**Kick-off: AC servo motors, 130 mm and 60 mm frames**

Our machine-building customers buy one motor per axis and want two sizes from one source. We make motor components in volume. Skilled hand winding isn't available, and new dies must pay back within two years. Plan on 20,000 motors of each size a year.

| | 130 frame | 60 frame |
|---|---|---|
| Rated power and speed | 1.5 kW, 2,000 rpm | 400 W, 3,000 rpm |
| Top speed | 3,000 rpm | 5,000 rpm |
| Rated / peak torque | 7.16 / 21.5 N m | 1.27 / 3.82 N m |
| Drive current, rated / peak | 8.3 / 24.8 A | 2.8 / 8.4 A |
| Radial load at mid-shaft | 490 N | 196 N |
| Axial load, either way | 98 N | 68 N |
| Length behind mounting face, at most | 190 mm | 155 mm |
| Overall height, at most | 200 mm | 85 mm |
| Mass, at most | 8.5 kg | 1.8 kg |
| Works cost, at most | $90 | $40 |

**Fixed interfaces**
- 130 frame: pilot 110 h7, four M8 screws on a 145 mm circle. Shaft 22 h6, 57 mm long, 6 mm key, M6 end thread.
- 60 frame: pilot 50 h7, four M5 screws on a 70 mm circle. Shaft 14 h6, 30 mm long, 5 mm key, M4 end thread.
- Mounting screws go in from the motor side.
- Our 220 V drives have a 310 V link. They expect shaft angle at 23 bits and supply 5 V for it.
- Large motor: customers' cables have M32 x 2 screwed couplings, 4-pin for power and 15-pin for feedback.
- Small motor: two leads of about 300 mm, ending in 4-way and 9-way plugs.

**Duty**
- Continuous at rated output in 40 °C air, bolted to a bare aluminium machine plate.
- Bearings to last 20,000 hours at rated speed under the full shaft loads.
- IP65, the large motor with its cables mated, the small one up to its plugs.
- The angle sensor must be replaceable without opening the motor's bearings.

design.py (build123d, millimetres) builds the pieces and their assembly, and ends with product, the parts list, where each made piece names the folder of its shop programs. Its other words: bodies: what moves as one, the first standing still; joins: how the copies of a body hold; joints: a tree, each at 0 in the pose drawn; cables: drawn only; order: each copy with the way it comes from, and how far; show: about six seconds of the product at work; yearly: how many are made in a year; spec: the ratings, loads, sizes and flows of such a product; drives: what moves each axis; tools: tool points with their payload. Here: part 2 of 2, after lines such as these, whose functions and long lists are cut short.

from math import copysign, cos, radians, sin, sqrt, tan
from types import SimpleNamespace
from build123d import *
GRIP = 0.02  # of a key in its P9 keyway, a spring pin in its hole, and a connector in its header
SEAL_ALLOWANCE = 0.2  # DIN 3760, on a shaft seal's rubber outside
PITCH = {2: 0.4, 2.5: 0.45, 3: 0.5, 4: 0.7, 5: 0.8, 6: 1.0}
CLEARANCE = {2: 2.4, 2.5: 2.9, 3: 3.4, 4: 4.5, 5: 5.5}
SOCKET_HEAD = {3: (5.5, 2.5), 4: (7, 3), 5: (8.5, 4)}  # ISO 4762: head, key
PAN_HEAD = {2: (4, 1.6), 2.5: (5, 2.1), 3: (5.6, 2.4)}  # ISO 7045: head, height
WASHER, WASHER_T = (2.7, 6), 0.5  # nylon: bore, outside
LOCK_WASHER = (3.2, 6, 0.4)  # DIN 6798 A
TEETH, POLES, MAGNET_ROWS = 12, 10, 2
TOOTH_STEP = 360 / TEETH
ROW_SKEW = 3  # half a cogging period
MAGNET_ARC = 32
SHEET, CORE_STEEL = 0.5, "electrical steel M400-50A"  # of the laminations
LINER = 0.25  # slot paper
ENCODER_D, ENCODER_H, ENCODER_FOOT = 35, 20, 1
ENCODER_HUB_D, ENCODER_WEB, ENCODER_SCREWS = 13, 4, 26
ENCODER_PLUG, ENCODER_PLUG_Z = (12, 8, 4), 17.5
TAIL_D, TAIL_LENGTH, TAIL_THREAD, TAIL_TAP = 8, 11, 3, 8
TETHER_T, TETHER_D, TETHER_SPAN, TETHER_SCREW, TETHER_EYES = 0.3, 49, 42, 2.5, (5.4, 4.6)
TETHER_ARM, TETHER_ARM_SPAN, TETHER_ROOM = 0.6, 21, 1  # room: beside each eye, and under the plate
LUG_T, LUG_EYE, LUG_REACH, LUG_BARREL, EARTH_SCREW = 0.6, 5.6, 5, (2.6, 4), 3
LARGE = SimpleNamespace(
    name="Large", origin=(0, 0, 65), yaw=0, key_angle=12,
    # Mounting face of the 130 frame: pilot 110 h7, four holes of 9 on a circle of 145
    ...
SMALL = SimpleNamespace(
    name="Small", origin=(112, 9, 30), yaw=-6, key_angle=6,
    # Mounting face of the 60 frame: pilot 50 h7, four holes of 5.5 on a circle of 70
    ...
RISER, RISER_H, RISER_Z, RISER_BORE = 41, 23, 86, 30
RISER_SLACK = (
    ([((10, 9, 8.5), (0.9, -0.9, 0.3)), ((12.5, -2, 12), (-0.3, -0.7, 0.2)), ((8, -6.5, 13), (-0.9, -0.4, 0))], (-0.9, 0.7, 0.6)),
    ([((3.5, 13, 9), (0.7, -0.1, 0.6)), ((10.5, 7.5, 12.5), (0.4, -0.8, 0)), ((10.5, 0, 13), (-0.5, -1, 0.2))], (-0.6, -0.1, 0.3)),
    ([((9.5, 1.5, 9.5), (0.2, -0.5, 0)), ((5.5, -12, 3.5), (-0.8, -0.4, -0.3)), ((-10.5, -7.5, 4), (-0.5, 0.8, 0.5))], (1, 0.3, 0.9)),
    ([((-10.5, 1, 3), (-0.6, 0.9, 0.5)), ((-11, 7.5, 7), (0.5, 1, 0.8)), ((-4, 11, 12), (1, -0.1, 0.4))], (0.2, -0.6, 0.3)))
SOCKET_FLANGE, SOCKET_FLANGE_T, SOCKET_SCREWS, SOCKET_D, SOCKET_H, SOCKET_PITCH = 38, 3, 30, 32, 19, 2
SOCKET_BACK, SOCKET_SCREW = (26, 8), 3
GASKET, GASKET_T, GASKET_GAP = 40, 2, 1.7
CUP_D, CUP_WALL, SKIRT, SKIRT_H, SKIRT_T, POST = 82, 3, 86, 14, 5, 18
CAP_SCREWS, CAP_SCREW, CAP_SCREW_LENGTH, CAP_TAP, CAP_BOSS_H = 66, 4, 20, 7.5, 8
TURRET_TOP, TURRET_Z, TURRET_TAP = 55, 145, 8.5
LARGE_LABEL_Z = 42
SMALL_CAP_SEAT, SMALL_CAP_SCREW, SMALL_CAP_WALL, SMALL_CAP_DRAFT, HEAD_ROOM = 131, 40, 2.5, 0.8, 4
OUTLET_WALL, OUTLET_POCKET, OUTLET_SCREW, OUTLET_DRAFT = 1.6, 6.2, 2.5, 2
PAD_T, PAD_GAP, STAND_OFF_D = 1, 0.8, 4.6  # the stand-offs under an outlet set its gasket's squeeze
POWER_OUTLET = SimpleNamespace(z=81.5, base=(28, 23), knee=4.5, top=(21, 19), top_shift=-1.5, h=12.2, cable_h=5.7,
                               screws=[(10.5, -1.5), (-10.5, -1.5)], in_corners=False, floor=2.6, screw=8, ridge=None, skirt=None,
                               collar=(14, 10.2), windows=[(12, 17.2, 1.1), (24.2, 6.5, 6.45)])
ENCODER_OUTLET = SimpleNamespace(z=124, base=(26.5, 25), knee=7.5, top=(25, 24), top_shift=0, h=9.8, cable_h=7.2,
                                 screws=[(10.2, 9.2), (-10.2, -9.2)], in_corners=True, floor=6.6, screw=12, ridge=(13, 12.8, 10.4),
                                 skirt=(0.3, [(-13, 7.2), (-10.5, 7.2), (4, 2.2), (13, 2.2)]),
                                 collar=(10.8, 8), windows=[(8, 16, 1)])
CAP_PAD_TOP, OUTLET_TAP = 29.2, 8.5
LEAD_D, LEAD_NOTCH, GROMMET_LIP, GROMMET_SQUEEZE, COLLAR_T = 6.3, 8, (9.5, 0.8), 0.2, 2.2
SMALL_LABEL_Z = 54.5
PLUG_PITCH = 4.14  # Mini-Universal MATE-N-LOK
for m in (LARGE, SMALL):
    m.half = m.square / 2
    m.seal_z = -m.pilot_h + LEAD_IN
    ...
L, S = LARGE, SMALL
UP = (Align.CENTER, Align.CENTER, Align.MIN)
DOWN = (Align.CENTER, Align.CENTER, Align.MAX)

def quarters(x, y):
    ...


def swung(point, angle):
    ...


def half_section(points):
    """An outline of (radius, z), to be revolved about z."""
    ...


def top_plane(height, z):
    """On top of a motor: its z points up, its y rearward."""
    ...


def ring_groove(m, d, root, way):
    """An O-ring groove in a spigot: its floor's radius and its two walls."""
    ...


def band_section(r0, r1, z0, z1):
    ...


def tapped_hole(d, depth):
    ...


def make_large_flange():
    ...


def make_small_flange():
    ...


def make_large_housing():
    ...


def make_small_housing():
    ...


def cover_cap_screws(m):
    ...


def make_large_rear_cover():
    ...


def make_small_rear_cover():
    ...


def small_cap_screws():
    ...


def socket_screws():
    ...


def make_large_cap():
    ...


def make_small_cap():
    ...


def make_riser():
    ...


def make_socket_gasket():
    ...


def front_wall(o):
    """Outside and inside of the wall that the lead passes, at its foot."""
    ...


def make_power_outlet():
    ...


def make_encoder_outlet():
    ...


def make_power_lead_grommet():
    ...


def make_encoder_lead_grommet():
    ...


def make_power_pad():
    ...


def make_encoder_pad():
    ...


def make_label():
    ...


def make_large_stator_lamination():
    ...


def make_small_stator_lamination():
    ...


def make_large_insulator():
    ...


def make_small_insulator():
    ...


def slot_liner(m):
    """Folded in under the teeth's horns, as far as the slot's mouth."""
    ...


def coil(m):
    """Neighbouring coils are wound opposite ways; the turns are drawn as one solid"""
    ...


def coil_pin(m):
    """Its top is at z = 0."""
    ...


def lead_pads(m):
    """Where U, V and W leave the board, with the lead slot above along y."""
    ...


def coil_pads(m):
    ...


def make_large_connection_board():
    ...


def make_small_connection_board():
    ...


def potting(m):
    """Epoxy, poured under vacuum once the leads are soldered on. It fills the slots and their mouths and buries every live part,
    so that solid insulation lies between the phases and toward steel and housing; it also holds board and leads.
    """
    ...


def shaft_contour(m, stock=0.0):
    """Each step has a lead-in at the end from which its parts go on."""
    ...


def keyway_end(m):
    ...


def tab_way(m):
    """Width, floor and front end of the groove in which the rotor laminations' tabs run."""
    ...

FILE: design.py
def shaft(m):
    width, floor, start = tab_way(m)
    groove_d, groove_w = m.shaft_clip[:2]
    with BuildPart() as part:
        revolve(half_section([(0, -m.shaft_out), *shaft_contour(m), (0, m.tail_end)]), Axis.Z)
        revolve(band_section(groove_d / 2, m.collar_d, m.front_z - groove_w, m.front_z), Axis.Z, mode=Mode.SUBTRACT)  # DIN 471
        with BuildSketch(top_plane(m.shaft_d / 2 - m.keyway, keyway_end(m) - m.key[2])):
            SlotOverall(2 * m.key[2], m.key[0] - GRIP, rotation=90)
        extrude(amount=m.key[1], mode=Mode.SUBTRACT)
        with BuildSketch(top_plane(floor, (start - width / 2 + m.rear_z + width) / 2)):
            SlotOverall(m.rear_z + width - start + width / 2, width, rotation=90)
        extrude(amount=m.tab[1] + 1, mode=Mode.SUBTRACT)
        with Locations(Location((0, 0, -m.shaft_out), (180, 0, 0))):
            add(tapped_hole(m.end_thread, m.end_tap), mode=Mode.SUBTRACT)
            Cone(m.end_thread / 2 - 0.5, m.end_thread / 2 + 0.5, 1, align=DOWN, mode=Mode.SUBTRACT)
        with Locations((0, 0, m.tail_end)):
            add(tapped_hole(TAIL_THREAD, TAIL_TAP), mode=Mode.SUBTRACT)
    return part.part


def make_large_shaft():
    return shaft(LARGE)


def make_small_shaft():
    return shaft(SMALL)


def rotor_bore(m):
    with BuildSketch() as bore:
        Circle(m.core_seat / 2)
        with Locations((0, m.core_seat / 2 - m.tab[1])):
            RectangleRounded(m.tab[0] - 0.1, 4, 0.3, align=(Align.CENTER, Align.MIN), mode=Mode.SUBTRACT)
    return bore.sketch


def rotor_lamination(m):
    """Low ribs set the magnets' pitch. They stand half the skew off the tab, and the rear half of the stack is turned over."""
    bore, (width, high) = rotor_bore(m), m.rib
    with BuildPart() as part:
        with BuildSketch():
            Circle(m.core_d / 2)
            with PolarLocations(m.core_d / 2, POLES, start_angle=180 / POLES - ROW_SKEW / 2):
                RectangleRounded(2 * high, width, 0.2)
            add(bore, mode=Mode.SUBTRACT)
            if m.core_holes:
                count, d, circle = m.core_holes
                with PolarLocations(circle / 2, count, start_angle=90):
                    Circle(d / 2, mode=Mode.SUBTRACT)
        extrude(amount=SHEET)
    return part.part


def make_large_rotor_lamination():
    return rotor_lamination(LARGE)


def make_small_rotor_lamination():
    return rotor_lamination(SMALL)


def balance_ring(m):
    d, t = m.ring
    with BuildPart() as part:
        Cylinder(d / 2, t, align=UP)
        Hole(m.core_seat / 2)
        chamfer(part.edges().filter_by(GeomType.CIRCLE), 0.3)
    return part.part


def make_large_balance_ring():
    return balance_ring(LARGE)


def make_small_balance_ring():
    return balance_ring(SMALL)


def magnet(m):
    """An arc that thins toward its edges; north and south face outward in turn."""
    r, (middle, edge), half = m.core_d / 2, m.magnet, MAGNET_ARC / 2
    with BuildPart() as part:
        with BuildSketch():
            with BuildLine():
                inner = ThreePointArc(swung((r, 0), -half), (r, 0), swung((r, 0), half))
                outer = ThreePointArc(swung((r + edge, 0), -half), (r + middle, 0), swung((r + edge, 0), half))
                Line(inner @ 0, outer @ 0)
                Line(inner @ 1, outer @ 1)
            make_face()
        extrude(amount=m.stack / MAGNET_ROWS)
    return part.part


def rotor_band(m):
    r = m.core_d / 2 + m.magnet[0]
    with BuildPart() as part:
        Cylinder(r + m.band, m.core_end - m.core_z, align=UP)
        Hole(r)
    return part.part


def key(m):
    """DIN 6885 form AB: one round end, one square."""
    width, height, length = m.key
    with BuildPart() as part:
        with BuildSketch():
            with Locations((0, -width / 2)):
                Circle(width / 2)
                Rectangle(width, length - width / 2, align=(Align.CENTER, Align.MAX))
        extrude(amount=height)
        chamfer(part.edges().group_by(Axis.Z)[-1], 0.3)
    return part.part


# ---------------------------------------------------------------- encoder
def make_spring_plate():
    """A floating frame on two pairs of slender arms at right angles: those to the cover give along x, those to the encoder along y.

    It gives by 110 N/mm either way across the shaft and by under 15 along it, and holds the encoder against turning with 460 N m/rad.
    """
    outer, inner = TETHER_EYES
    with BuildPart() as part:
        with BuildSketch() as plate:
            Circle(TETHER_D / 2)
            Rectangle(TETHER_SPAN + TETHER_ARM, TETHER_D, mode=Mode.INTERSECT)
            RectangleRounded(TETHER_ARM_SPAN, ENCODER_SCREWS - TETHER_ARM, 0.8, mode=Mode.SUBTRACT)
            with PolarLocations((TETHER_SPAN - TETHER_ARM) / 2, 2):
                RectangleRounded(outer / 2 + TETHER_ROOM, TETHER_ARM_SPAN, 0.8, align=(Align.MAX, Align.CENTER), mode=Mode.SUBTRACT)
            with PolarLocations((ENCODER_SCREWS + TETHER_ARM) / 2, 2, start_angle=90):
                RectangleRounded(inner / 2 + TETHER_ROOM, TETHER_ARM_SPAN, 0.8, align=(Align.MIN, Align.CENTER), mode=Mode.SUBTRACT)
            with GridLocations(TETHER_SPAN, 0, 2, 1):
                Circle(outer / 2)
            with GridLocations(0, ENCODER_SCREWS, 1, 2):
                Circle(inner / 2)
            fillet([v for v in plate.vertices() if inner / 4 < min(abs(v.X), abs(v.Y)) < outer / 2], 0.4)
        extrude(amount=TETHER_T)
        with GridLocations(TETHER_SPAN, 0, 2, 1):
            Hole(CLEARANCE[TETHER_SCREW] / 2)
        with GridLocations(0, ENCODER_SCREWS, 1, 2):
            Hole(CLEARANCE[2] / 2)
    return part.part


def make_encoder_body():
    width, length, thick = ENCODER_PLUG
    with BuildPart() as part:
        with Locations((0, 0, ENCODER_FOOT)):
            Cylinder(ENCODER_D / 2, ENCODER_H, align=UP)
        chamfer(part.edges().filter_by(GeomType.CIRCLE), 0.8)
        with GridLocations(0, ENCODER_SCREWS, 1, 2):
            Cylinder(2.5, ENCODER_FOOT, align=UP)
            Cylinder(1, 6, align=UP, mode=Mode.SUBTRACT)
        Hole(ENCODER_HUB_D / 2 + 0.05)
        with Locations((0, ENCODER_D / 2 - length / 2, ENCODER_PLUG_Z)):
            Box(width, length, thick, align=(Align.CENTER, Align.MIN, Align.CENTER), mode=Mode.SUBTRACT)
    return part.part


def make_encoder_hub():
    depth = TAIL_LENGTH - TETHER_T
    with BuildPart() as part:
        Cylinder(ENCODER_HUB_D / 2, depth + ENCODER_WEB, align=UP)
        Cylinder(TAIL_D / 2, depth, align=UP, mode=Mode.SUBTRACT)
        Hole(CLEARANCE[TAIL_THREAD] / 2)
    return part.part


def make_encoder_connector():
    width, length, thick = ENCODER_PLUG
    with BuildPart() as part:
        Box(width + GRIP, length, thick + GRIP)
        with Locations((0, length / 2 - 0.5, 0)):
            Box(width + 1.5, 1, thick + 1)
    return part.part


# ---------------------------------------------------------------- other bought parts
def ball_track(size, play):
    """What the balls sweep where they run in the inner ring's groove."""
    _, bore, _, width, land = size
    r, depth = land / 2 + 0.1, (land - bore) / 8
    return [(r, width * 0.72 + play), (r - depth - play, width * 0.6 + play), (r - depth - play, width * 0.4 - play), (r, width * 0.28 - play)]


def bearing_inner(size):
    _, bore, _, width, land = size
    with BuildPart() as part:
        Cylinder(land / 2, width, align=UP)
        Hole(bore / 2)
        chamfer(part.edges().filter_by(GeomType.CIRCLE).sort_by(SortBy.RADIUS)[:2], 0.5)
        revolve(half_section(ball_track(size, 0.03)), Axis.Z, mode=Mode.SUBTRACT)
    return part.part


def bearing_outer(size):
    """The outer ring with its balls and its two seals as one solid"""
    _, _, outside, width, land = size
    r, seal, rim = outside / 2, land / 2 + 0.1, outside / 2 - (outside - land) / 5
    with BuildPart() as part:
        revolve(half_section([(seal, 0.4), (rim, 0.4), (rim, 0), (r - 0.5, 0), (r, 0.5), (r, width - 0.5), (r - 0.5, width),
                              (rim, width), (rim, width - 0.4), (seal, width - 0.4), *ball_track(size, 0)]), Axis.Z)
    return part.part


def shaft_seal(m):
    bore, outside, width = m.seal
    r, lip = (outside + SEAL_ALLOWANCE) / 2, bore / 2
    with BuildPart() as part:
        revolve(half_section([(r, 0.3), (r - 0.3, 0), (r - 2, 0), (r - 2, 0.3), (lip + 1.5, 0.3), (lip + 0.3, 1.2), (lip + 0.6, 2), (lip - 0.1, 3.4),
                              (lip + 0.8, 4.2), (lip + 2, 4.2), (lip + 2, 1.8), (r - 1.5, 1.8), (r - 1.5, width), (r - 0.3, width), (r, width - 0.3)]), Axis.Z)
    return part.part


def circlip(outside, inside, thick, eyes_r):
    with BuildPart() as part:
        with BuildSketch():
            Circle(outside / 2)
            Circle(inside / 2, mode=Mode.SUBTRACT)
            Rectangle(outside / 8, outside, align=(Align.CENTER, Align.MIN), mode=Mode.SUBTRACT)
            with PolarLocations(eyes_r, 2, start_angle=76, angular_range=56):
                Circle((outside - inside) / 10, mode=Mode.SUBTRACT)
        extrude(amount=thick)
    return part.part


def bore_circlip(m):
    groove, _, thick, inside = m.bore_clip
    return circlip(groove, inside, thick, (m.front_bearing[2] + inside) / 4)


def shaft_circlip(m):
    groove, _, thick, outside = m.shaft_clip
    return circlip(outside, groove, thick, (m.front_bearing[1] + outside) / 4)


def bearing_shim(m):
    """DIN 988, chosen to leave the front bearing no play between its shoulder and its circlip."""
    with BuildPart() as part:
        Cylinder(m.front_bearing[2] / 2 - 0.05, m.shim, align=UP)
        Hole(m.shim_bore / 2)
    return part.part


def wave_washer(m):
    """Three waves, drawn 0.2 higher than their gap. They press with 125 N in the large motor and 85 N in the small: more than the allowed thrust."""
    inside, thick, gap, _ = m.wave
    rise = (gap + 0.2 - thick) / 2
    edges = [Edge.make_spline([swung((r, 0, rise * (1 + cos(radians(3 * a)))), a) for a in range(0, 360, 15)], periodic=True)
             for r in (inside / 2, m.rear_bearing[2] / 2 - 0.3)]
    with BuildPart() as part:
        add(Solid.extrude(Face.make_surface_from_curves(*edges), (0, 0, thick)))
    return part.part


def o_ring(m, d):
    """As it sits, stretched by 1 to 2 percent."""
    with BuildPart() as part:
        Torus(d / 2 - m.groove[1] + m.cord / 2, m.cord / 2)
    return part.part


def spring_pin(m):
    """ISO 8752, as it sits in its hole."""
    d, length, _ = m.pin
    with BuildPart() as part:
        Cylinder((d + GRIP) / 2, length, align=UP)
        chamfer(part.edges().filter_by(GeomType.CIRCLE), d / 15)
        Hole(0.3 * d)
        Box(d / 10, d, length, align=(Align.CENTER, Align.MIN, Align.MIN), mode=Mode.SUBTRACT)
    return part.part


def make_sealing_washer():
    bore, outside = WASHER
    with BuildPart() as part:
        Cylinder(outside / 2, WASHER_T, align=UP)
        Hole(bore / 2)
    return part.part


def make_lock_washer():
    bore, outside, thick = LOCK_WASHER
    with BuildPart() as part:
        with BuildSketch():
            Circle(outside / 2)
            Circle(bore / 2, mode=Mode.SUBTRACT)
            with PolarLocations(outside / 2, 9):
                Rectangle(1.4, 0.3, mode=Mode.SUBTRACT)
        extrude(amount=thick)
    return part.part


def socket_screw(d, length):
    head, across = SOCKET_HEAD[d]
    with BuildPart() as part:
        Cylinder(head / 2, d, align=UP)
        chamfer(part.edges().sort_by(Axis.Z)[-1], d / 10)
        Cylinder(d / 2, length, align=DOWN)
        with BuildSketch(Plane.XY.offset(d)):
            RegularPolygon(across / 2, 6, major_radius=False)
        extrude(amount=-0.55 * d, mode=Mode.SUBTRACT)
    return part.part


def pan_screw(d, length):
    head, height = PAN_HEAD[d]
    with BuildPart() as part:
        Cylinder(head / 2, height, align=UP)
        fillet(part.edges().sort_by(Axis.Z)[-1], 0.6 * height)
        Cylinder(d / 2, length, align=DOWN)
        with BuildSketch(Plane.XY.offset(height)):
            Rectangle(d, d / 4)
            Rectangle(d / 4, d)
        extrude(amount=-0.55 * height, mode=Mode.SUBTRACT)
    return part.part


def socket_pins(count):
    if count == 4:
        return quarters(4.5, 4.5)
    return [swung((8.5, 0), 36 * k) for k in range(10)] + [swung((4, 0), 72 * k) for k in range(5)]


def circular_socket(count):
    """Its coupling thread is drawn as rings"""
    r, top, back = SOCKET_D / 2, SOCKET_FLANGE_T + SOCKET_H, SOCKET_BACK[1]
    crests = [p for k in range(8) for p in ((r - 1.1, top - k * SOCKET_PITCH), (r, top - (k + 0.45) * SOCKET_PITCH), (r, top - (k + 0.55) * SOCKET_PITCH))]
    pin = 2.5 if count == 4 else 1.5
    with BuildPart() as part:
        with BuildSketch():
            RectangleRounded(SOCKET_FLANGE, SOCKET_FLANGE, 3)
            with Locations(*socket_screws()):
                Circle(CLEARANCE[SOCKET_SCREW] / 2, mode=Mode.SUBTRACT)
        extrude(amount=SOCKET_FLANGE_T)
        revolve(half_section([(0, -back), (SOCKET_BACK[0] / 2, -back), (SOCKET_BACK[0] / 2, 0), (r, 0), (r, top - 8 * SOCKET_PITCH - 1),
                              (r - 1.1, top - 8 * SOCKET_PITCH), *crests[::-1], (r - 2.5, top), (r - 2.5, top - 14), (0, top - 14)]), Axis.Z)
        with Locations((0, 2 - r, top)):
            Box(2.5, 3, 14, align=(Align.CENTER, Align.MIN, Align.MAX))  # polarising key
        with Locations(*[(x, y, -back - 3) for x, y in socket_pins(count)]):
            Cylinder(pin / 2, back + top - 1, align=UP)
    return part.part


def make_earth_lug():
    """A ring tongue with its barrel along x."""
    d, length = LUG_BARREL
    with BuildPart() as part:
        with BuildSketch():
            Circle(LUG_EYE / 2)
            Rectangle(LUG_REACH + 1, d, align=(Align.MIN, Align.CENTER))
            Circle(EARTH_SCREW / 2 + 0.1, mode=Mode.SUBTRACT)
        extrude(amount=LUG_T)
        with BuildSketch(Plane.YZ.offset(LUG_REACH - 1)):
            with Locations((0, d / 2 + 0.1)):
                Circle(d / 2)
        extrude(amount=length)
    return part.part


def lead_plug(columns, rows):
    """Lies on its side, with the lead entering along y."""
    width, height = columns * PLUG_PITCH + 1.4, rows * PLUG_PITCH + 1.4
    with BuildPart() as part:
        Box(width, 13, height, align=(Align.CENTER, Align.MIN, Align.MIN))
        with BuildSketch(Plane((0, 13, height / 2), x_dir=(1, 0, 0), z_dir=(0, 1, 0))):
            with GridLocations(PLUG_PITCH, PLUG_PITCH, columns, rows):
                RectangleRounded(3.5, 3.5, 0.6)
                Circle(1.1, mode=Mode.SUBTRACT)
        extrude(amount=10)
        with Locations((0, 9, height)):
            Box(3.4, 2, 2, align=UP)
        with Locations((0, 12, height + 2)):
            Box(3.4, 16, 1.1, align=UP)
    return part.part


# ---------------------------------------------------------------- where the copies stand
FLIP = Rot(0, 180, 0)
RISER_FOOT = L.half + GASKET_GAP
POWER_SOCKET_Y = RISER_FOOT + RISER_H + GASKET_GAP
ENCODER_SOCKET_Y = TURRET_TOP + GASKET_GAP
GASKET_TOPS = ((RISER_FOOT, RISER_Z), (POWER_SOCKET_Y, RISER_Z), (ENCODER_SOCKET_Y, TURRET_Z))
POWER_HOOD = S.place * top_plane(S.half + PAD_GAP, POWER_OUTLET.z).location
ENCODER_HOOD = S.place * top_plane(CAP_PAD_TOP + PAD_GAP, ENCODER_OUTLET.z).location
HOODS = ((POWER_HOOD, POWER_OUTLET), (ENCODER_HOOD, ENCODER_OUTLET))
POWER_PLUG, ENCODER_LEAD_PLUG = Location((70, 255, 0), 20), Location((42, 235, 0), 30)  # on the floor


def at(m, z, x=0, y=0):
    return m.place * Pos(x, y, z)


def on_top(m, height, z):
    return m.place * top_plane(height, z).location


def on_rotor(m, z):
    return m.rotor * Pos(0, 0, z)


def stator_places(m):
    return [m.stator * Pos(0, 0, m.stack_z + k * SHEET) for k in range(m.sheets)]


def core_places(m):
    half = m.core_sheets // 2
    return [on_rotor(m, m.core_z + k * SHEET) for k in range(half)] + [on_rotor(m, m.stack_middle + (k + 1) * SHEET) * FLIP for k in range(half)]


def ring_places(m):
    return [on_rotor(m, m.core_z - m.ring[1]), on_rotor(m, m.core_end)]


def round_stator(m, z, start=0.0):
    return [m.stator * Location((0, 0, z), start + k * TOOTH_STEP) for k in range(TEETH)]


def insulator_places(m):
    return [m.stator * Pos(0, 0, m.stack_z) * FLIP, m.stator * Pos(0, 0, m.stack_end)]


def liner_places(m):
    return round_stator(m, m.stack_z - m.plate, TOOTH_STEP / 2)


def coil_pin_places(m):
    return [at(m, m.pin_top, *pad) for pair in coil_pads(m) for pad in pair]


def magnet_places(m):
    """Each row stops against its balance ring, which leaves 1 between the rows for the scatter of stack and magnets."""
    rows = ((m.core_z, -ROW_SKEW / 2), (m.core_end - m.stack / MAGNET_ROWS, ROW_SKEW / 2))
    return [m.rotor * Location((0, 0, z), skew + k * 360 / POLES) for z, skew in rows for k in range(POLES)]


def in_groove(m, d, root, way):
    return at(m, sum(ring_groove(m, d, root, way)[1:]) / 2)


def pin_place(m):
    return on_top(m, m.stator_d / 2 - m.pin[2], m.pin_z)


def encoder_place(m):
    """With its connector underneath, so that the lead has a loop of slack."""
    return at(m, m.tether_z + TETHER_T) * Rot(0, 0, 180)


def key_place(m):
    return m.rotor * top_plane(m.shaft_d / 2 - m.keyway, keyway_end(m)).location


def lug_place(m):
    """On a bare spot on top of the housing, inside the riser or the power outlet."""
    return on_top(m, m.half, 0) * Location(m.earth_at, m.lug_angle)


def copies(piece, places):
    return [place * piece for place in places]


def outlet_seats(hood, o):
    """These screws' holes run through the casing, so a nylon washer seals each head"""
    return [hood * Pos(x, y, o.floor) for x, y in o.screws]


def outlet_screws(hood, o):
    return copies(pan_screw(OUTLET_SCREW, o.screw), [seat * Pos(0, 0, WASHER_T) for seat in outlet_seats(hood, o)])


def earth_screw(m):
    return lug_place(m) * Pos(0, 0, LUG_T + LOCK_WASHER[2]) * pan_screw(EARTH_SCREW, m.earth_screw)


RISER_SEATS = [on_top(L, POWER_SOCKET_Y + SOCKET_FLANGE_T, RISER_Z) * Pos(p) for p in socket_screws()]


if __name__ == "__main__":
    gasket, label, tether, lug, serrated = make_socket_gasket(), make_label(), make_spring_plate(), make_earth_lug(), make_lock_washer()
    both = (LARGE, SMALL)
    assembly = Compound(children=[
        L.place * make_large_housing(),  # Large housing-1
        L.place * make_large_flange(),  # Large flange-1
        L.place * make_large_rear_cover(),  # Large rear cover-1
        L.place * make_large_cap(),  # Large cap-1
        *copies(make_large_stator_lamination(), stator_places(L)),  # Large stator lamination
        *copies(make_large_insulator(), insulator_places(L)),  # Large insulator
        *copies(slot_liner(L), liner_places(L)),  # Large slot liner
        *copies(coil(L), round_stator(L, L.stack_middle)),  # Large coil
        *copies(coil_pin(L), coil_pin_places(L)),  # Large coil pin
        at(L, L.board_z) * make_large_connection_board(),  # Large connection board-1
        L.place * potting(L),  # Large potting-1
        pin_place(L) * spring_pin(L),  # Large stator pin-1
        L.rotor * make_large_shaft(),  # Large shaft-1
        key_place(L) * key(L),  # Large key-1
        *copies(make_large_rotor_lamination(), core_places(L)),  # Large rotor lamination
        *copies(make_large_balance_ring(), ring_places(L)),  # Large balance ring
        *copies(magnet(L), magnet_places(L)),  # Large magnet
        on_rotor(L, L.core_z) * rotor_band(L),  # Large rotor band-1
        at(L, L.front_z) * bearing_inner(L.front_bearing),  # Large front bearing inner-1
        at(L, L.front_z) * bearing_outer(L.front_bearing),  # Large front bearing outer-1
        at(L, L.rear_z) * bearing_inner(L.rear_bearing),  # Large rear bearing inner-1
        at(L, L.rear_z) * bearing_outer(L.rear_bearing),  # Large rear bearing outer-1
        at(L, L.clip_z) * bore_circlip(L),  # Large bore circlip-1
        at(L, L.seat_z) * bearing_shim(L),  # Large bearing shim-1
        on_rotor(L, L.front_z - L.shaft_clip[2]) * shaft_circlip(L),  # Large shaft circlip-1
        at(L, L.wave_z - 0.1) * wave_washer(L),  # Large wave washer-1
        at(L, L.seal_z) * shaft_seal(L),  # Large shaft seal-1
        in_groove(L, L.register_d, L.seam, 1) * o_ring(L, L.register_d),  # Large front ring-1
        in_groove(L, L.stator_d, L.back, -1) * o_ring(L, L.stator_d),  # Large rear ring-1
        in_groove(L, L.cap_spigot_d, L.cover_back, 1) * o_ring(L, L.cap_spigot_d),  # Large cap ring-1
        *copies(socket_screw(L.tie_d, L.front_screw), [at(L, L.tie_seat, *p) * FLIP for p in quarters(*L.tie)]),  # Large front screw
        *copies(socket_screw(L.tie_d, L.rear_screw), [at(L, L.rear_seat, *p) for p in quarters(*L.tie)]),  # Large rear screw
        *copies(socket_screw(CAP_SCREW, CAP_SCREW_LENGTH), [at(L, L.cover_back + SKIRT_H, *p) for p in cover_cap_screws(L)]),  # Large cap screw
        earth_screw(L),  # Large earth screw-1
        on_top(L, RISER_FOOT, RISER_Z) * make_riser(),  # Riser-1
        *copies(gasket, [on_top(L, y - (GASKET_GAP + GASKET_T) / 2, z) for y, z in GASKET_TOPS]),  # Socket gasket
        on_top(L, POWER_SOCKET_Y, RISER_Z) * circular_socket(4),  # Power socket-1
        on_top(L, ENCODER_SOCKET_Y, TURRET_Z) * circular_socket(15),  # Encoder socket-1
        *copies(serrated, RISER_SEATS),  # Riser washer
        *copies(pan_screw(SOCKET_SCREW, 35), [seat * Pos(0, 0, LOCK_WASHER[2]) for seat in RISER_SEATS]),  # Riser screw
        *copies(pan_screw(SOCKET_SCREW, 10), [on_top(L, ENCODER_SOCKET_Y + SOCKET_FLANGE_T, TURRET_Z) * Pos(p) for p in socket_screws()]),  # Socket screw

        S.place * make_small_housing(),  # Small housing-1
        S.place * make_small_flange(),  # Small flange-1
        S.place * make_small_rear_cover(),  # Small rear cover-1
        S.place * make_small_cap(),  # Small cap-1
        *copies(make_small_stator_lamination(), stator_places(S)),  # Small stator lamination
        *copies(make_small_insulator(), insulator_places(S)),  # Small insulator
        *copies(slot_liner(S), liner_places(S)),  # Small slot liner
        *copies(coil(S), round_stator(S, S.stack_middle)),  # Small coil
        *copies(coil_pin(S), coil_pin_places(S)),  # Small coil pin
        at(S, S.board_z) * make_small_connection_board(),  # Small connection board-1
        S.place * potting(S),  # Small potting-1
        pin_place(S) * spring_pin(S),  # Small stator pin-1
        S.rotor * make_small_shaft(),  # Small shaft-1
        key_place(S) * key(S),  # Small key-1
        *copies(make_small_rotor_lamination(), core_places(S)),  # Small rotor lamination
        *copies(make_small_balance_ring(), ring_places(S)),  # Small balance ring
        *copies(magnet(S), magnet_places(S)),  # Small magnet
        on_rotor(S, S.core_z) * rotor_band(S),  # Small rotor band-1
        at(S, S.front_z) * bearing_inner(S.front_bearing),  # Small front bearing inner-1
        at(S, S.front_z) * bearing_outer(S.front_bearing),  # Small front bearing outer-1
        at(S, S.rear_z) * bearing_inner(S.rear_bearing),  # Small rear bearing inner-1
        at(S, S.rear_z) * bearing_outer(S.rear_bearing),  # Small rear bearing outer-1
        at(S, S.clip_z) * bore_circlip(S),  # Small bore circlip-1
        at(S, S.seat_z) * bearing_shim(S),  # Small bearing shim-1
        on_rotor(S, S.front_z - S.shaft_clip[2]) * shaft_circlip(S),  # Small shaft circlip-1
        at(S, S.wave_z - 0.1) * wave_washer(S),  # Small wave washer-1
        at(S, S.seal_z) * shaft_seal(S),  # Small shaft seal-1
        in_groove(S, S.register_d, S.seam, 1) * o_ring(S, S.register_d),  # Small front ring-1
        in_groove(S, S.stator_d, S.back, -1) * o_ring(S, S.stator_d),  # Small rear ring-1
        in_groove(S, S.cap_spigot_d, S.cover_back, 1) * o_ring(S, S.cap_spigot_d),  # Small cap ring-1
        *copies(socket_screw(S.tie_d, S.front_screw), [at(S, S.tie_seat, *p) * FLIP for p in quarters(*S.tie)]),  # Small front screw
        *copies(socket_screw(S.tie_d, S.rear_screw), [at(S, S.rear_seat, *p) for p in quarters(*S.tie)]),  # Small rear screw
        *copies(socket_screw(S.tie_d, SMALL_CAP_SCREW), [at(S, SMALL_CAP_SEAT, *p) for p in small_cap_screws()]),  # Small cap screw
        earth_screw(S),  # Small earth screw-1
        POWER_HOOD * make_power_outlet(),  # Power outlet-1
        ENCODER_HOOD * make_encoder_outlet(),  # Encoder outlet-1
        POWER_HOOD * Pos(0, 0, -(PAD_GAP + PAD_T) / 2) * make_power_pad(),  # Power gasket-1
        ENCODER_HOOD * Pos(0, 0, -(PAD_GAP + PAD_T) / 2) * make_encoder_pad(),  # Encoder gasket-1
        *copies(make_sealing_washer(), [seat for hood, o in HOODS for seat in outlet_seats(hood, o)]),  # Outlet washer
        *outlet_screws(POWER_HOOD, POWER_OUTLET),  # Power outlet screw
        *outlet_screws(ENCODER_HOOD, ENCODER_OUTLET),  # Encoder outlet screw
        POWER_HOOD * make_power_lead_grommet(),  # Power lead grommet-1
        ENCODER_HOOD * make_encoder_lead_grommet(),  # Encoder lead grommet-1
        POWER_PLUG * lead_plug(2, 2),  # Power plug-1
        ENCODER_LEAD_PLUG * lead_plug(3, 3),  # Encoder plug-1

        *copies(tether, [at(m, m.tether_z) for m in both]),  # Spring plate
        *copies(make_encoder_body(), [encoder_place(m) for m in both]),  # Encoder body
        *copies(make_encoder_hub(), [encoder_place(m) for m in both]),  # Encoder hub
        *copies(make_encoder_connector(), [encoder_place(m) * Pos(0, ENCODER_D / 2, ENCODER_PLUG_Z) for m in both]),  # Encoder connector
        *copies(pan_screw(2, 4), [at(m, m.tether_z, 0, way * ENCODER_SCREWS / 2) * FLIP for m in both for way in (1, -1)]),  # Encoder screw
        *copies(pan_screw(TETHER_SCREW, 5), [at(m, m.tether_z + TETHER_T, way * TETHER_SPAN / 2) for m in both for way in (1, -1)]),  # Plate screw
        *copies(socket_screw(TAIL_THREAD, 10), [at(m, m.tail_end + ENCODER_WEB) for m in both]),  # Centre screw
        *copies(lug, [lug_place(m) for m in both]),  # Earth lug
        *copies(serrated, [lug_place(m) * Pos(0, 0, LUG_T) for m in both]),  # Earth washer
        *copies(label, [on_top(L, L.half, LARGE_LABEL_Z), at(S, SMALL_LABEL_Z, -S.half) * Rot(0, -90, 0)]),  # Label
    ])


# ---------------------------------------------------------------- the product
def named(piece, count, first=1):
    return [f"{piece}-{k}" for k in range(first, first + count)]


def made(name, material, finish, **more):
    return {name: {"folder": name.lower().replace(" ", "_"), "material": material, "finish": finish, **more}}


def bought(name, what, finish=None, material=None, grams=None, **more):
    given = {"bought": what, "finish": finish, "material": material, "grams": grams, **more}
    return {name: {k: v for k, v in given.items() if v is not None}}


def motor_pieces(m, coil_g, resin_g, magnet_g, bearing_g):
    n, pieces = m.name, {}
    for entry in (
        made(f"{n} housing", "aluminium 6063-T6", "#1c1c1e paint"),
        # The flange is painted black, and only its mounting face, pilot and seats are bare; it takes the face's finish
        made(f"{n} flange", "aluminium A380", "aluminium", inside="#1c1c1e paint"),
        made(f"{n} rear cover", "aluminium A380", "#1c1c1e paint"),
        made(f"{n} cap", "aluminium A380", "#1c1c1e paint"),
        made(f"{n} shaft", "steel C45", "steel"),
        made(f"{n} stator lamination", CORE_STEEL, "steel"),
        made(f"{n} rotor lamination", CORE_STEEL, "steel"),
        made(f"{n} balance ring", "aluminium 6061-T6", "aluminium"),
        made(f"{n} insulator", "PBT-GF30 V0", "#e6dcc3 plastic"),
        made(f"{n} connection board", "FR4", "green plastic"),
        bought(f"{n} slot liner", f"aramid slot paper {LINER}, class F", "#efe6c8 plastic", "card", 0.6),
        bought(f"{n} coil", f"enamelled copper winding wire {m.wire}, class F, {m.turns} turns", "copper", "copper", coil_g),
        bought(f"{n} coil pin", "knurled terminal pin {} x {}, tinned brass".format(*m.coil_pin), "tin", "brass C260"),
        bought(f"{n} potting", "filled epoxy potting resin, class F 155 C, 18 kV/mm", "#d9d2c0 plastic", "resin", resin_g),
        bought(f"{n} magnet", f"NdFeB arc magnet N45SH, {m.magnet[0]} thick", "nickel", "steel", magnet_g),
        bought(f"{n} rotor band", "resin-filled glass banding tape", "#c9b26b plastic", "fabric", round(m.core_d * m.stack * m.band / 150)),
        bought(f"{n} key", "DIN 6885 parallel key {} x {} x {}".format(*m.key), "steel", "steel C45"),
        bought(f"{n} front bearing inner", f"BEARING {m.front_bearing[0]}", grams=bearing_g[0]),
        bought(f"{n} front bearing outer", f"BEARING {m.front_bearing[0]}", grams=bearing_g[1]),
        bought(f"{n} rear bearing inner", f"BEARING {m.rear_bearing[0]}", grams=bearing_g[2]),
        bought(f"{n} rear bearing outer", f"BEARING {m.rear_bearing[0]}", grams=bearing_g[3]),
        bought(f"{n} bore circlip", f"DIN 472 circlip {m.front_bearing[2]}", "blackened steel", "spring steel", flexible=True),
        bought(f"{n} shaft circlip", f"DIN 471 circlip {m.front_bearing[1]}", "blackened steel", "spring steel", flexible=True),
        bought(f"{n} bearing shim", f"DIN 988 shim ring {m.shim_bore} x {m.front_bearing[2]} x {m.shim}", "steel", "spring steel"),
        bought(f"{n} wave washer", f"wave spring washer for a bearing of {m.rear_bearing[2]}, {m.wave[1]} thick, free height {m.wave[3]}",
               "blackened steel", "spring steel", flexible=True),
        bought(f"{n} stator pin", "ISO 8752 spring pin {} x {}".format(*m.pin), "blackened steel", "spring steel"),
        bought(f"{n} shaft seal", "radial shaft seal {} x {} x {}".format(*m.seal), "black rubber", "rubber NBR"),
        *[bought(f"{n} {where} ring", f"ORING {int(0.99 * (d - 2 * m.groove[1]))}x{m.cord:g}")
          for where, d in (("front", m.register_d), ("rear", m.stator_d), ("cap", m.cap_spigot_d))],
        bought(f"{n} front screw", f"ISO4762 M{m.tie_d}x{m.front_screw}", "zinc steel"),
        bought(f"{n} rear screw", f"ISO4762 M{m.tie_d}x{m.rear_screw}", "zinc steel"),
        bought(f"{n} earth screw", f"ISO7045 M{EARTH_SCREW}x{m.earth_screw}"),
    ):
        pieces.update(entry)
    return pieces


def rotor_copies(m, k):
    n = m.name
    return [f"{n} shaft-1", f"{n} key-1", *named(f"{n} rotor lamination", m.core_sheets), *named(f"{n} balance ring", 2),
            *named(f"{n} magnet", POLES * MAGNET_ROWS), f"{n} rotor band-1", f"{n} front bearing inner-1", f"{n} rear bearing inner-1",
            f"{n} shaft circlip-1", f"Encoder hub-{k}", f"Centre screw-{k}"]

def motor_joins(m, k):
    n = m.name
    stator, rotor = named(f"{n} stator lamination", m.sheets), named(f"{n} rotor lamination", m.core_sheets)
    shaft_copy, poles, coils = f"{n} shaft-1", named(f"{n} magnet", POLES * MAGNET_ROWS), named(f"{n} coil", TEETH)
    return [
        # The phosphated sheets of both stacks are bonded by a film of epoxy in the stacking press
        *[[a, b, "glue"] for stack in (stator, rotor) for a, b in zip(stack[1:], stack)],
        # The housing is shrunk on over retaining compound, which keeps the stack on its shoulder when hot
        *[[sheet, f"{n} housing-1", "press"] for sheet in stator],
        [f"{n} stator pin-1", f"{n} housing-1", "press"],
        # The resin bonds insulators, liners and coils to the stack, and the stator to the housing
        [f"{n} insulator-1", stator[0], "glue"], [f"{n} insulator-2", stator[-1], "glue"], [f"{n} potting-1", f"{n} housing-1", "glue"],
        *[[liner, wound, "glue"] for liner, wound in zip(named(f"{n} slot liner", TEETH), coils)],
        *[[wound, f"{n} insulator-2", "tie"] for wound in coils],
        *[join for i, pin in enumerate(named(f"{n} coil pin", 2 * TEETH))
          for join in ([pin, f"{n} insulator-2", "press"], [coils[i // 2], pin, "solder"], [pin, f"{n} connection board-1", "solder"])],
        # Retaining compound bonds core and rings to the shaft, and fills the play round the tabs that carry the torque
        *[[piece, shaft_copy, "glue"] for piece in (*rotor, *named(f"{n} balance ring", 2))],
        # Each magnet is bedded in epoxy on some fifty laminations and against a ring; only the ring is listed
        *[[pole, f"{n} balance ring-{i // POLES + 1}", "glue"] for i, pole in enumerate(poles)],
        *[[pole, f"{n} rotor band-1", "glue"] for pole in poles],
        [f"{n} key-1", shaft_copy, "press"],
        [f"{n} front bearing inner-1", shaft_copy, "press"], [f"{n} rear bearing inner-1", shaft_copy, "press"],
        [f"{n} shaft seal-1", f"{n} flange-1", "press"],
        [f"Encoder connector-{k}", f"Encoder body-{k}", "press"],  # a friction lock, unplugged with the cap off
        [f"Label-{k}", f"{n} housing-1", "glue"],
    ]


def way(m, x, y, z):
    return tuple((m.place * Pos(x, y, z)).position - m.place.position)


def spot(place, x, y, z):
    return tuple((place * Pos(x, y, z)).position)


def motor_order(m, k):
    n = m.name
    rear, front, top = way(m, 0, 0, 1), way(m, 0, 0, -1), (0, 0, 1)

    def put(what, side, travel):
        return {"put": [what] if isinstance(what, str) else what, "from": side, "travel": travel}

    def hood(name, number):
        return [put(f"{name} gasket-1", top, 10), put(f"{name} lead grommet-1", top, 10), put(f"{name} outlet-1", top, 15),
                put(named("Outlet washer", 2, 2 * number - 1), top, 15), put(named(f"{name} outlet screw", 2), top, 20)]

    if m is LARGE:  # the leads are soldered to the power socket's cups above the riser, and their slack is laid into it
        on_cap = [put("Socket gasket-3", top, 10), put("Encoder socket-1", top, 15), put(named("Socket screw", 4), top, 25)]
        outside = [put("Socket gasket-1", top, 10), put("Riser-1", top, 10), put("Socket gasket-2", top, 10), put("Power socket-1", top, 15),
                   put(named("Riser washer", 4), top, 25), put(named("Riser screw", 4), top, 40), put("Label-1", top, 10)]
    else:
        on_cap = hood("Encoder", 2)
        outside = [*hood("Power", 1), put("Label-2", way(m, -1, 0, 0), 10), put(["Power plug-1", "Encoder plug-1"], top, 20)]
    stator, rotor = named(f"{n} stator lamination", m.sheets), named(f"{n} rotor lamination", m.core_sheets)
    return [
        put(f"{n} housing-1", top, 10), put(f"{n} stator pin-1", top, 12),
        {"group": f"{n} stator", "steps": [
            {"put": stator[:1]}, *[put(sheet, rear, 2) for sheet in stator[1:]],
            put(f"{n} insulator-1", front, 6), put(f"{n} insulator-2", rear, 6),
            put(named(f"{n} slot liner", TEETH), rear, m.stack + 20), put(named(f"{n} coil pin", 2 * TEETH), rear, 10),
            {"put": named(f"{n} coil", TEETH), "in_place": "wound"},
            put(f"{n} connection board-1", rear, 6)]},
        put(f"@{n} stator", rear, 100),
        # The phase leads go in through the slot and are soldered to the board from the open rear; a plug closes the slot for the pour
        {"put": [f"{n} potting-1"], "in_place": "poured"},
        {"group": f"{n} rotor", "steps": [
            {"put": [f"{n} shaft-1"]}, put(f"{n} balance ring-1", rear, 120),
            {"group": f"{n} rotor core", "steps": [{"put": rotor[:1]}, *[put(sheet, rear, 2) for sheet in rotor[1:]]]},
            put(f"@{n} rotor core", rear, 120), put(f"{n} balance ring-2", rear, 60),
            *[put(pole, spot(Rot(place.orientation), 1, 0, 0), 10) for pole, place in zip(named(f"{n} magnet", POLES * MAGNET_ROWS), magnet_places(m))],
            {"put": [f"{n} rotor band-1"], "in_place": "wound"},
            put([f"{n} rear bearing inner-1", f"{n} rear bearing outer-1"], rear, 45),
            {"group": f"{n} front end", "steps": [
                {"put": [f"{n} flange-1"]}, put(f"{n} bearing shim-1", rear, 25), put([f"{n} front bearing inner-1", f"{n} front bearing outer-1"], rear, 25),
                put(f"{n} bore circlip-1", rear, 10), put(f"{n} front ring-1", rear, 12)]},
            put(f"@{n} front end", front, 90), put(f"{n} shaft circlip-1", front, 65)]},
        put(f"@{n} rotor", front, 135),
        put(named(f"{n} front screw", 4), front, 25),
        {"group": f"{n} rear end", "steps": [
            {"put": [f"{n} rear cover-1"]}, put(f"{n} wave washer-1", front, 20), put(f"{n} rear ring-1", front, 15), put(f"{n} cap ring-1", rear, 10)]},
        put(f"@{n} rear end", rear, 45),
        put(named(f"{n} rear screw", 4), rear, 25),
        put(f"{n} shaft seal-1", front, 60),
        {"group": f"{n} encoder", "steps": [
            {"put": [f"Encoder body-{k}", f"Encoder hub-{k}"]}, put(f"Spring plate-{k}", front, 5), put(named("Encoder screw", 2, 2 * k - 1), front, 8)]},
        put(f"@{n} encoder", rear, 20), put(f"Centre screw-{k}", rear, 20), put(named("Plate screw", 2, 2 * k - 1), rear, 30),
        put(f"Encoder connector-{k}", (0, 0, -1), 10),
        {"group": f"{n} cap end", "steps": [{"put": [f"{n} cap-1"]}, *on_cap]},
        put(f"@{n} cap end", rear, 35), put(named(f"{n} cap screw", 4), rear, 50),
        put(f"Earth lug-{k}", top, 10), put(f"Earth washer-{k}", top, 10), put(f"{n} earth screw-1", top, 15),
        *outside,
        put(f"{n} key-1", spot(Rot(m.rotor.orientation), 0, 1, 0), 10),
    ]


def cable(d, finish, *points):
    """Each point is a place, a spot in it and the way that the cable runs there."""
    return {"d": d, "finish": finish,
            "through": [["casings", spot(place, *p), tuple(Vector(spot(Rot(place.orientation), *heading)).normalized())] for place, p, heading in points]}


def lug_end(m):
    return lug_place(m), (LUG_REACH - 1 + LUG_BARREL[1], 0, LUG_BARREL[0] / 2), (1, 0, 0)


def encoder_end(m):
    return encoder_place(m), (0, ENCODER_D / 2 + ENCODER_PLUG[1] / 4, ENCODER_PLUG_Z + ENCODER_PLUG[2] / 2), (0, 0, 1)


def large_cables():
    """The power socket is soldered on 20 above its seat, and turned half a turn as it goes down, which coils its leads in the riser."""
    rise, riser, cups = (0, 1, 0), on_top(L, L.half, RISER_Z), POWER_SOCKET_Y - L.half - SOCKET_BACK[1] - 3
    earth_pin, w_pin, u_pin, v_pin = socket_pins(4)
    *phases, earth = [[*[(riser, *point) for point in slack], (riser, (*pin, cups), heading)]
                      for (slack, heading), pin in zip(RISER_SLACK, (u_pin, v_pin, w_pin, earth_pin))]
    return [
        *[cable(L.lead_d, colour, (L.place, (*pad, L.lead_z), rise), (L.place, (pad[0], L.stator_d / 2, L.lead_z), rise), *coiled)
          for colour, pad, coiled in zip(PHASE_COLOURS, lead_pads(L), phases)],
        cable(L.lead_d, EARTH_COLOUR, lug_end(L), *earth),
        cable(4, "grey plastic", encoder_end(L), (L.place, (12, -16, 160), (1, 0.55, 0.15)), (L.place, (22, 6, 160), (-0.1, 1, -0.1)),
              (L.place, (10, 26, 153), (-0.65, 0.6, -0.45)), (L.place, (0, ENCODER_SOCKET_Y - SOCKET_BACK[1], TURRET_Z), rise))]


def small_cables():
    rise, behind, forward, floor = (0, 1, 0), (0, 0, 1), (0, -1, 0), LEAD_D / 2 - S.half
    power, signal = [(hood, (0, front_wall(o)[1] + COLLAR_T, o.cable_h), forward) for hood, o in HOODS]
    grommets = [(hood, (0, front_wall(o)[0] - GROMMET_LIP[1], o.cable_h), forward) for hood, o in HOODS]

    def core(x, z):
        return POWER_HOOD, tuple(Vector(power[1]) + (x, 0, z)), forward

    return [
        *[cable(S.lead_d, colour, (S.place, (*pad, S.lead_z), rise), (S.place, (pad[0], S.half, S.lead_z), rise), core(*end))
          for colour, pad, end in zip(PHASE_COLOURS, lead_pads(S), ((0, 1.5), (-1.6, 0), (1.6, 0)))],
        cable(S.lead_d, EARTH_COLOUR, lug_end(S), core(0, -1.5)),
        cable(2, "grey plastic", encoder_end(S), (S.place, (7, -16.5, 132), (1, 0.7, 0)), (S.place, (16, 0, 131.5), rise),
              (S.place, (2, 19, 130.5), (-0.6, 1, -0.1)), (S.place, (0, CAP_PAD_TOP, 128), (0, 1, -0.35)), signal),
        # Both leads are about 300 long, with polyurethane jackets; their cores run on unbroken to the board, the lug and the encoder's
        # connector. They fall between the motors and end behind them
        cable(LEAD_D, "black rubber", power, grommets[0], (S.place, (19, 34.5, 49), (1, -0.3, -0.08)), (S.place, (38, 12, 56), (0.1, -1, 0.5)),
              (S.place, (39, floor, 115), behind), (S.place, (41, floor, 170), (0.1, 0, 1)), (POWER_PLUG, (0, 0, PLUG_PITCH + 0.7), (0, 1, 0))),
        cable(LEAD_D, "black rubber", signal, grommets[1], (S.place, (14, 42, 92), (0.9, 0.1, -0.7)), (S.place, (32, 33, 73), (0.6, -0.6, -0.8)),
              (S.place, (47, 8, 66), (0.05, -1, 0.4)), (S.place, (48, floor, 120), behind), (S.place, (53, floor, 170), (0.25, 0, 1)),
              (ENCODER_LEAD_PLUG, (0, 0, 1.5 * PLUG_PITCH + 0.7), (0, 1, 0)))]


PHASE_COLOURS, EARTH_COLOUR = ("red plastic", "white plastic", "blue plastic"), "#7fb02a plastic"
ENCODER = "hollow-shaft optical encoder 35 mm, 23 bit, 5 V 0.15 A, rated to 105 C"
SERRATED = "DIN 6798 A serrated lock washer 3.2"
product = {
    "name": "AC servo motors, 130 and 60 mm frames",
    "yearly": 20000,
    "pieces": {
        **motor_pieces(LARGE, 60, 250, 14, (40, 88, 33, 73)), **motor_pieces(SMALL, 11.7, 43, 3.2, (14, 31, 6, 13)),
        **made("Riser", "aluminium 6063-T6", "#1c1c1e paint"),
        **made("Socket gasket", "rubber NBR", "black rubber"),
        **made("Power outlet", "PA6-GF30 V0", "#232427 plastic"), **made("Encoder outlet", "PA6-GF30 V0", "#232427 plastic"),
        **made("Power lead grommet", "TPU", "black rubber"), **made("Encoder lead grommet", "TPU", "black rubber"),
        **made("Power gasket", "rubber NBR", "black rubber"), **made("Encoder gasket", "rubber NBR", "black rubber"),
        **made("Spring plate", "stainless spring steel 301", "stainless steel"),
        **made("Label", "PET", "#cfdcee plastic"),
        **bought("Encoder body", ENCODER, "#2a2a2a plastic", "aluminium", 38,
                 threads=[{"male": False, "d": 2, "pitch": PITCH[2], "from": [0, y, 0], "to": [0, y, 6]} for y in (ENCODER_SCREWS / 2, -ENCODER_SCREWS / 2)]),
        **bought("Encoder hub", ENCODER, "steel", "steel", 11),
        **bought("Encoder connector", "keyed crimp connector, 9 ways at 1.25", "white plastic", "PA6", 0.5),
        **bought("Power socket", "YD28 flanged circular socket, 4 pins, 500 V 25 A", "#1c1c1e paint", "zinc", 55),
        **bought("Encoder socket", "YD28 flanged circular socket, 15 pins, 250 V 5 A", "#1c1c1e paint", "zinc", 55),
        **bought("Power plug", "Mini-Universal MATE-N-LOK plug, 4 ways, 600 V 9 A", "white plastic", "PA6", 3),
        **bought("Encoder plug", "Mini-Universal MATE-N-LOK plug, 9 ways", "white plastic", "PA6", 5),
        **bought("Earth lug", "ring terminal M3, tinned copper", "tin", "copper"),
        **bought("Earth washer", SERRATED, "zinc steel", "spring steel"), **bought("Riser washer", SERRATED, "zinc steel", "spring steel"),
        **bought("Outlet washer", "NYLON M2.5", "black plastic"),
        # All screws but the earth and riser screws go in with threadlocker
        **bought("Large cap screw", f"ISO4762 M{CAP_SCREW}x{CAP_SCREW_LENGTH}", "zinc steel"),
        **bought("Small cap screw", f"ISO4762 M3x{SMALL_CAP_SCREW}", "zinc steel"),
        **bought("Riser screw", "ISO7045 M3x35", "zinc steel"), **bought("Socket screw", "ISO7045 M3x10", "zinc steel"),
        **bought("Power outlet screw", f"ISO7045 M2.5x{POWER_OUTLET.screw}", "zinc steel"),
        **bought("Encoder outlet screw", f"ISO7045 M2.5x{ENCODER_OUTLET.screw}", "zinc steel"),
        **bought("Encoder screw", "ISO7045 M2x4"), **bought("Plate screw", "ISO7045 M2.5x5"), **bought("Centre screw", "ISO4762 M3x10"),
    },
    "bodies": {"casings": ["Large housing-1"], "large rotor": rotor_copies(LARGE, 1), "small rotor": rotor_copies(SMALL, 2)},
    "joins": [*motor_joins(LARGE, 1), *motor_joins(SMALL, 2)],
    # Each shaft turns endlessly both ways in its two ball bearings
    "joints": [{"name": f"{m.name.lower()} shaft", "type": "hinge", "on": "casings", "moves": f"{m.name.lower()} rotor",
                "at": m.origin, "axis": way(m, 0, 0, -1)} for m in (LARGE, SMALL)],
    "drives": [  # all twelve coils and twenty magnets drive; one of each is named
        {"joint": "large shaft", "by": ["Large coil-1", "Large magnet-1"], "rated": 7.16, "peak": 21.5, "speed": 3000 * 6, "brake": False},
        {"joint": "small shaft", "by": ["Small coil-1", "Small magnet-1"], "rated": 1.27, "peak": 3.82, "speed": 5000 * 6, "brake": False}],
    # Each motor has its own servo drive in a cabinet, which is left out; its stop button cuts the phases by safe torque-off.
    # Rail 1: three phases from the drive's 310 V link (220 V mains). Large: 8.3 A, 24.8 A peak, by the power socket and three
    #   1.5 mm2 leads to the connection board. Small: 2.8 A, 8.4 A peak, by the power plug and a lead of 4 x 0.5 mm2.
    # Rail 2: 5 V, 0.15 A from the drive to each encoder, which answers on a shielded RS-485 pair. Large: by the encoder socket.
    #   Small: by the encoder plug and its lead.
    # Earth: the fourth pin or core, to a lug under a screw of its own on the housing; its seat and the casing's joint faces are bare.
    #   Riser and socket shells are clamped to the casing on bare metal feet, and serrated washers bite into the power socket's flange.
    # The mains fuse, the current limit and the overload trip are in the drive. There is no brake or fan: the losses, 120 and 70 W when hot,
    #   leave by the housing and by the plate that the flange is bolted to.
    "cables": [*large_cables(), *small_cables()],
    "order": [*motor_order(LARGE, 1), *motor_order(SMALL, 2)],
    "show": [{"move": {"large shaft": 90, "small shaft": -90}, "seconds": 1}, {"move": {"large shaft": -180, "small shaft": 180}, "seconds": 1.5},
             {"move": {"large shaft": 720, "small shaft": 1080}, "seconds": 3.5, "steady": True}],
    # The motors stand loose, as delivered. They run, and take the loads below, only once their flanges are bolted to a machine
    "tools": [{"on": "Large shaft-1", "at": spot(L.place, 0, 0, -L.shaft_out / 2), "payload_kg": 50},
              {"on": "Small shaft-1", "at": spot(S.place, 0, 0, -S.shaft_out / 2), "payload_kg": 20}],
    "spec": {
        "grams": 7500 + 1600,
        "volts": 220, "watts": 1500 + 400,  # the drives' supply, and the power at the shafts
        "ip": 65,  # the motors, with the large one's sockets mated; the small one's plugs are not sealed
        "mates": [["Large flange-1", "PCD 145"], ["Small flange-1", "PCD 70"], ["Large shaft-1", "M6"], ["Small shaft-1", "M4"]],
        "loads": [{"joint": "large shaft", "newton_metres": 21.5}, {"joint": "small shaft", "newton_metres": 3.82},
                  {"on": "Large shaft-1", "newtons": 98, "way": way(L, 0, 0, 1), "at": spot(L.place, 0, 0, -L.shaft_out)},
                  {"on": "Small shaft-1", "newtons": 68, "way": way(S, 0, 0, 1), "at": spot(S.place, 0, 0, -S.shaft_out)},
                  {"on": "Large shaft-1", "newtons": 490, "way": [0, 0, -1], "at": spot(L.place, 0, 0, -L.shaft_out / 2)},
                  {"on": "Small shaft-1", "newtons": 196, "way": [0, 0, -1], "at": spot(S.place, 0, 0, -S.shaft_out / 2)}]},
}
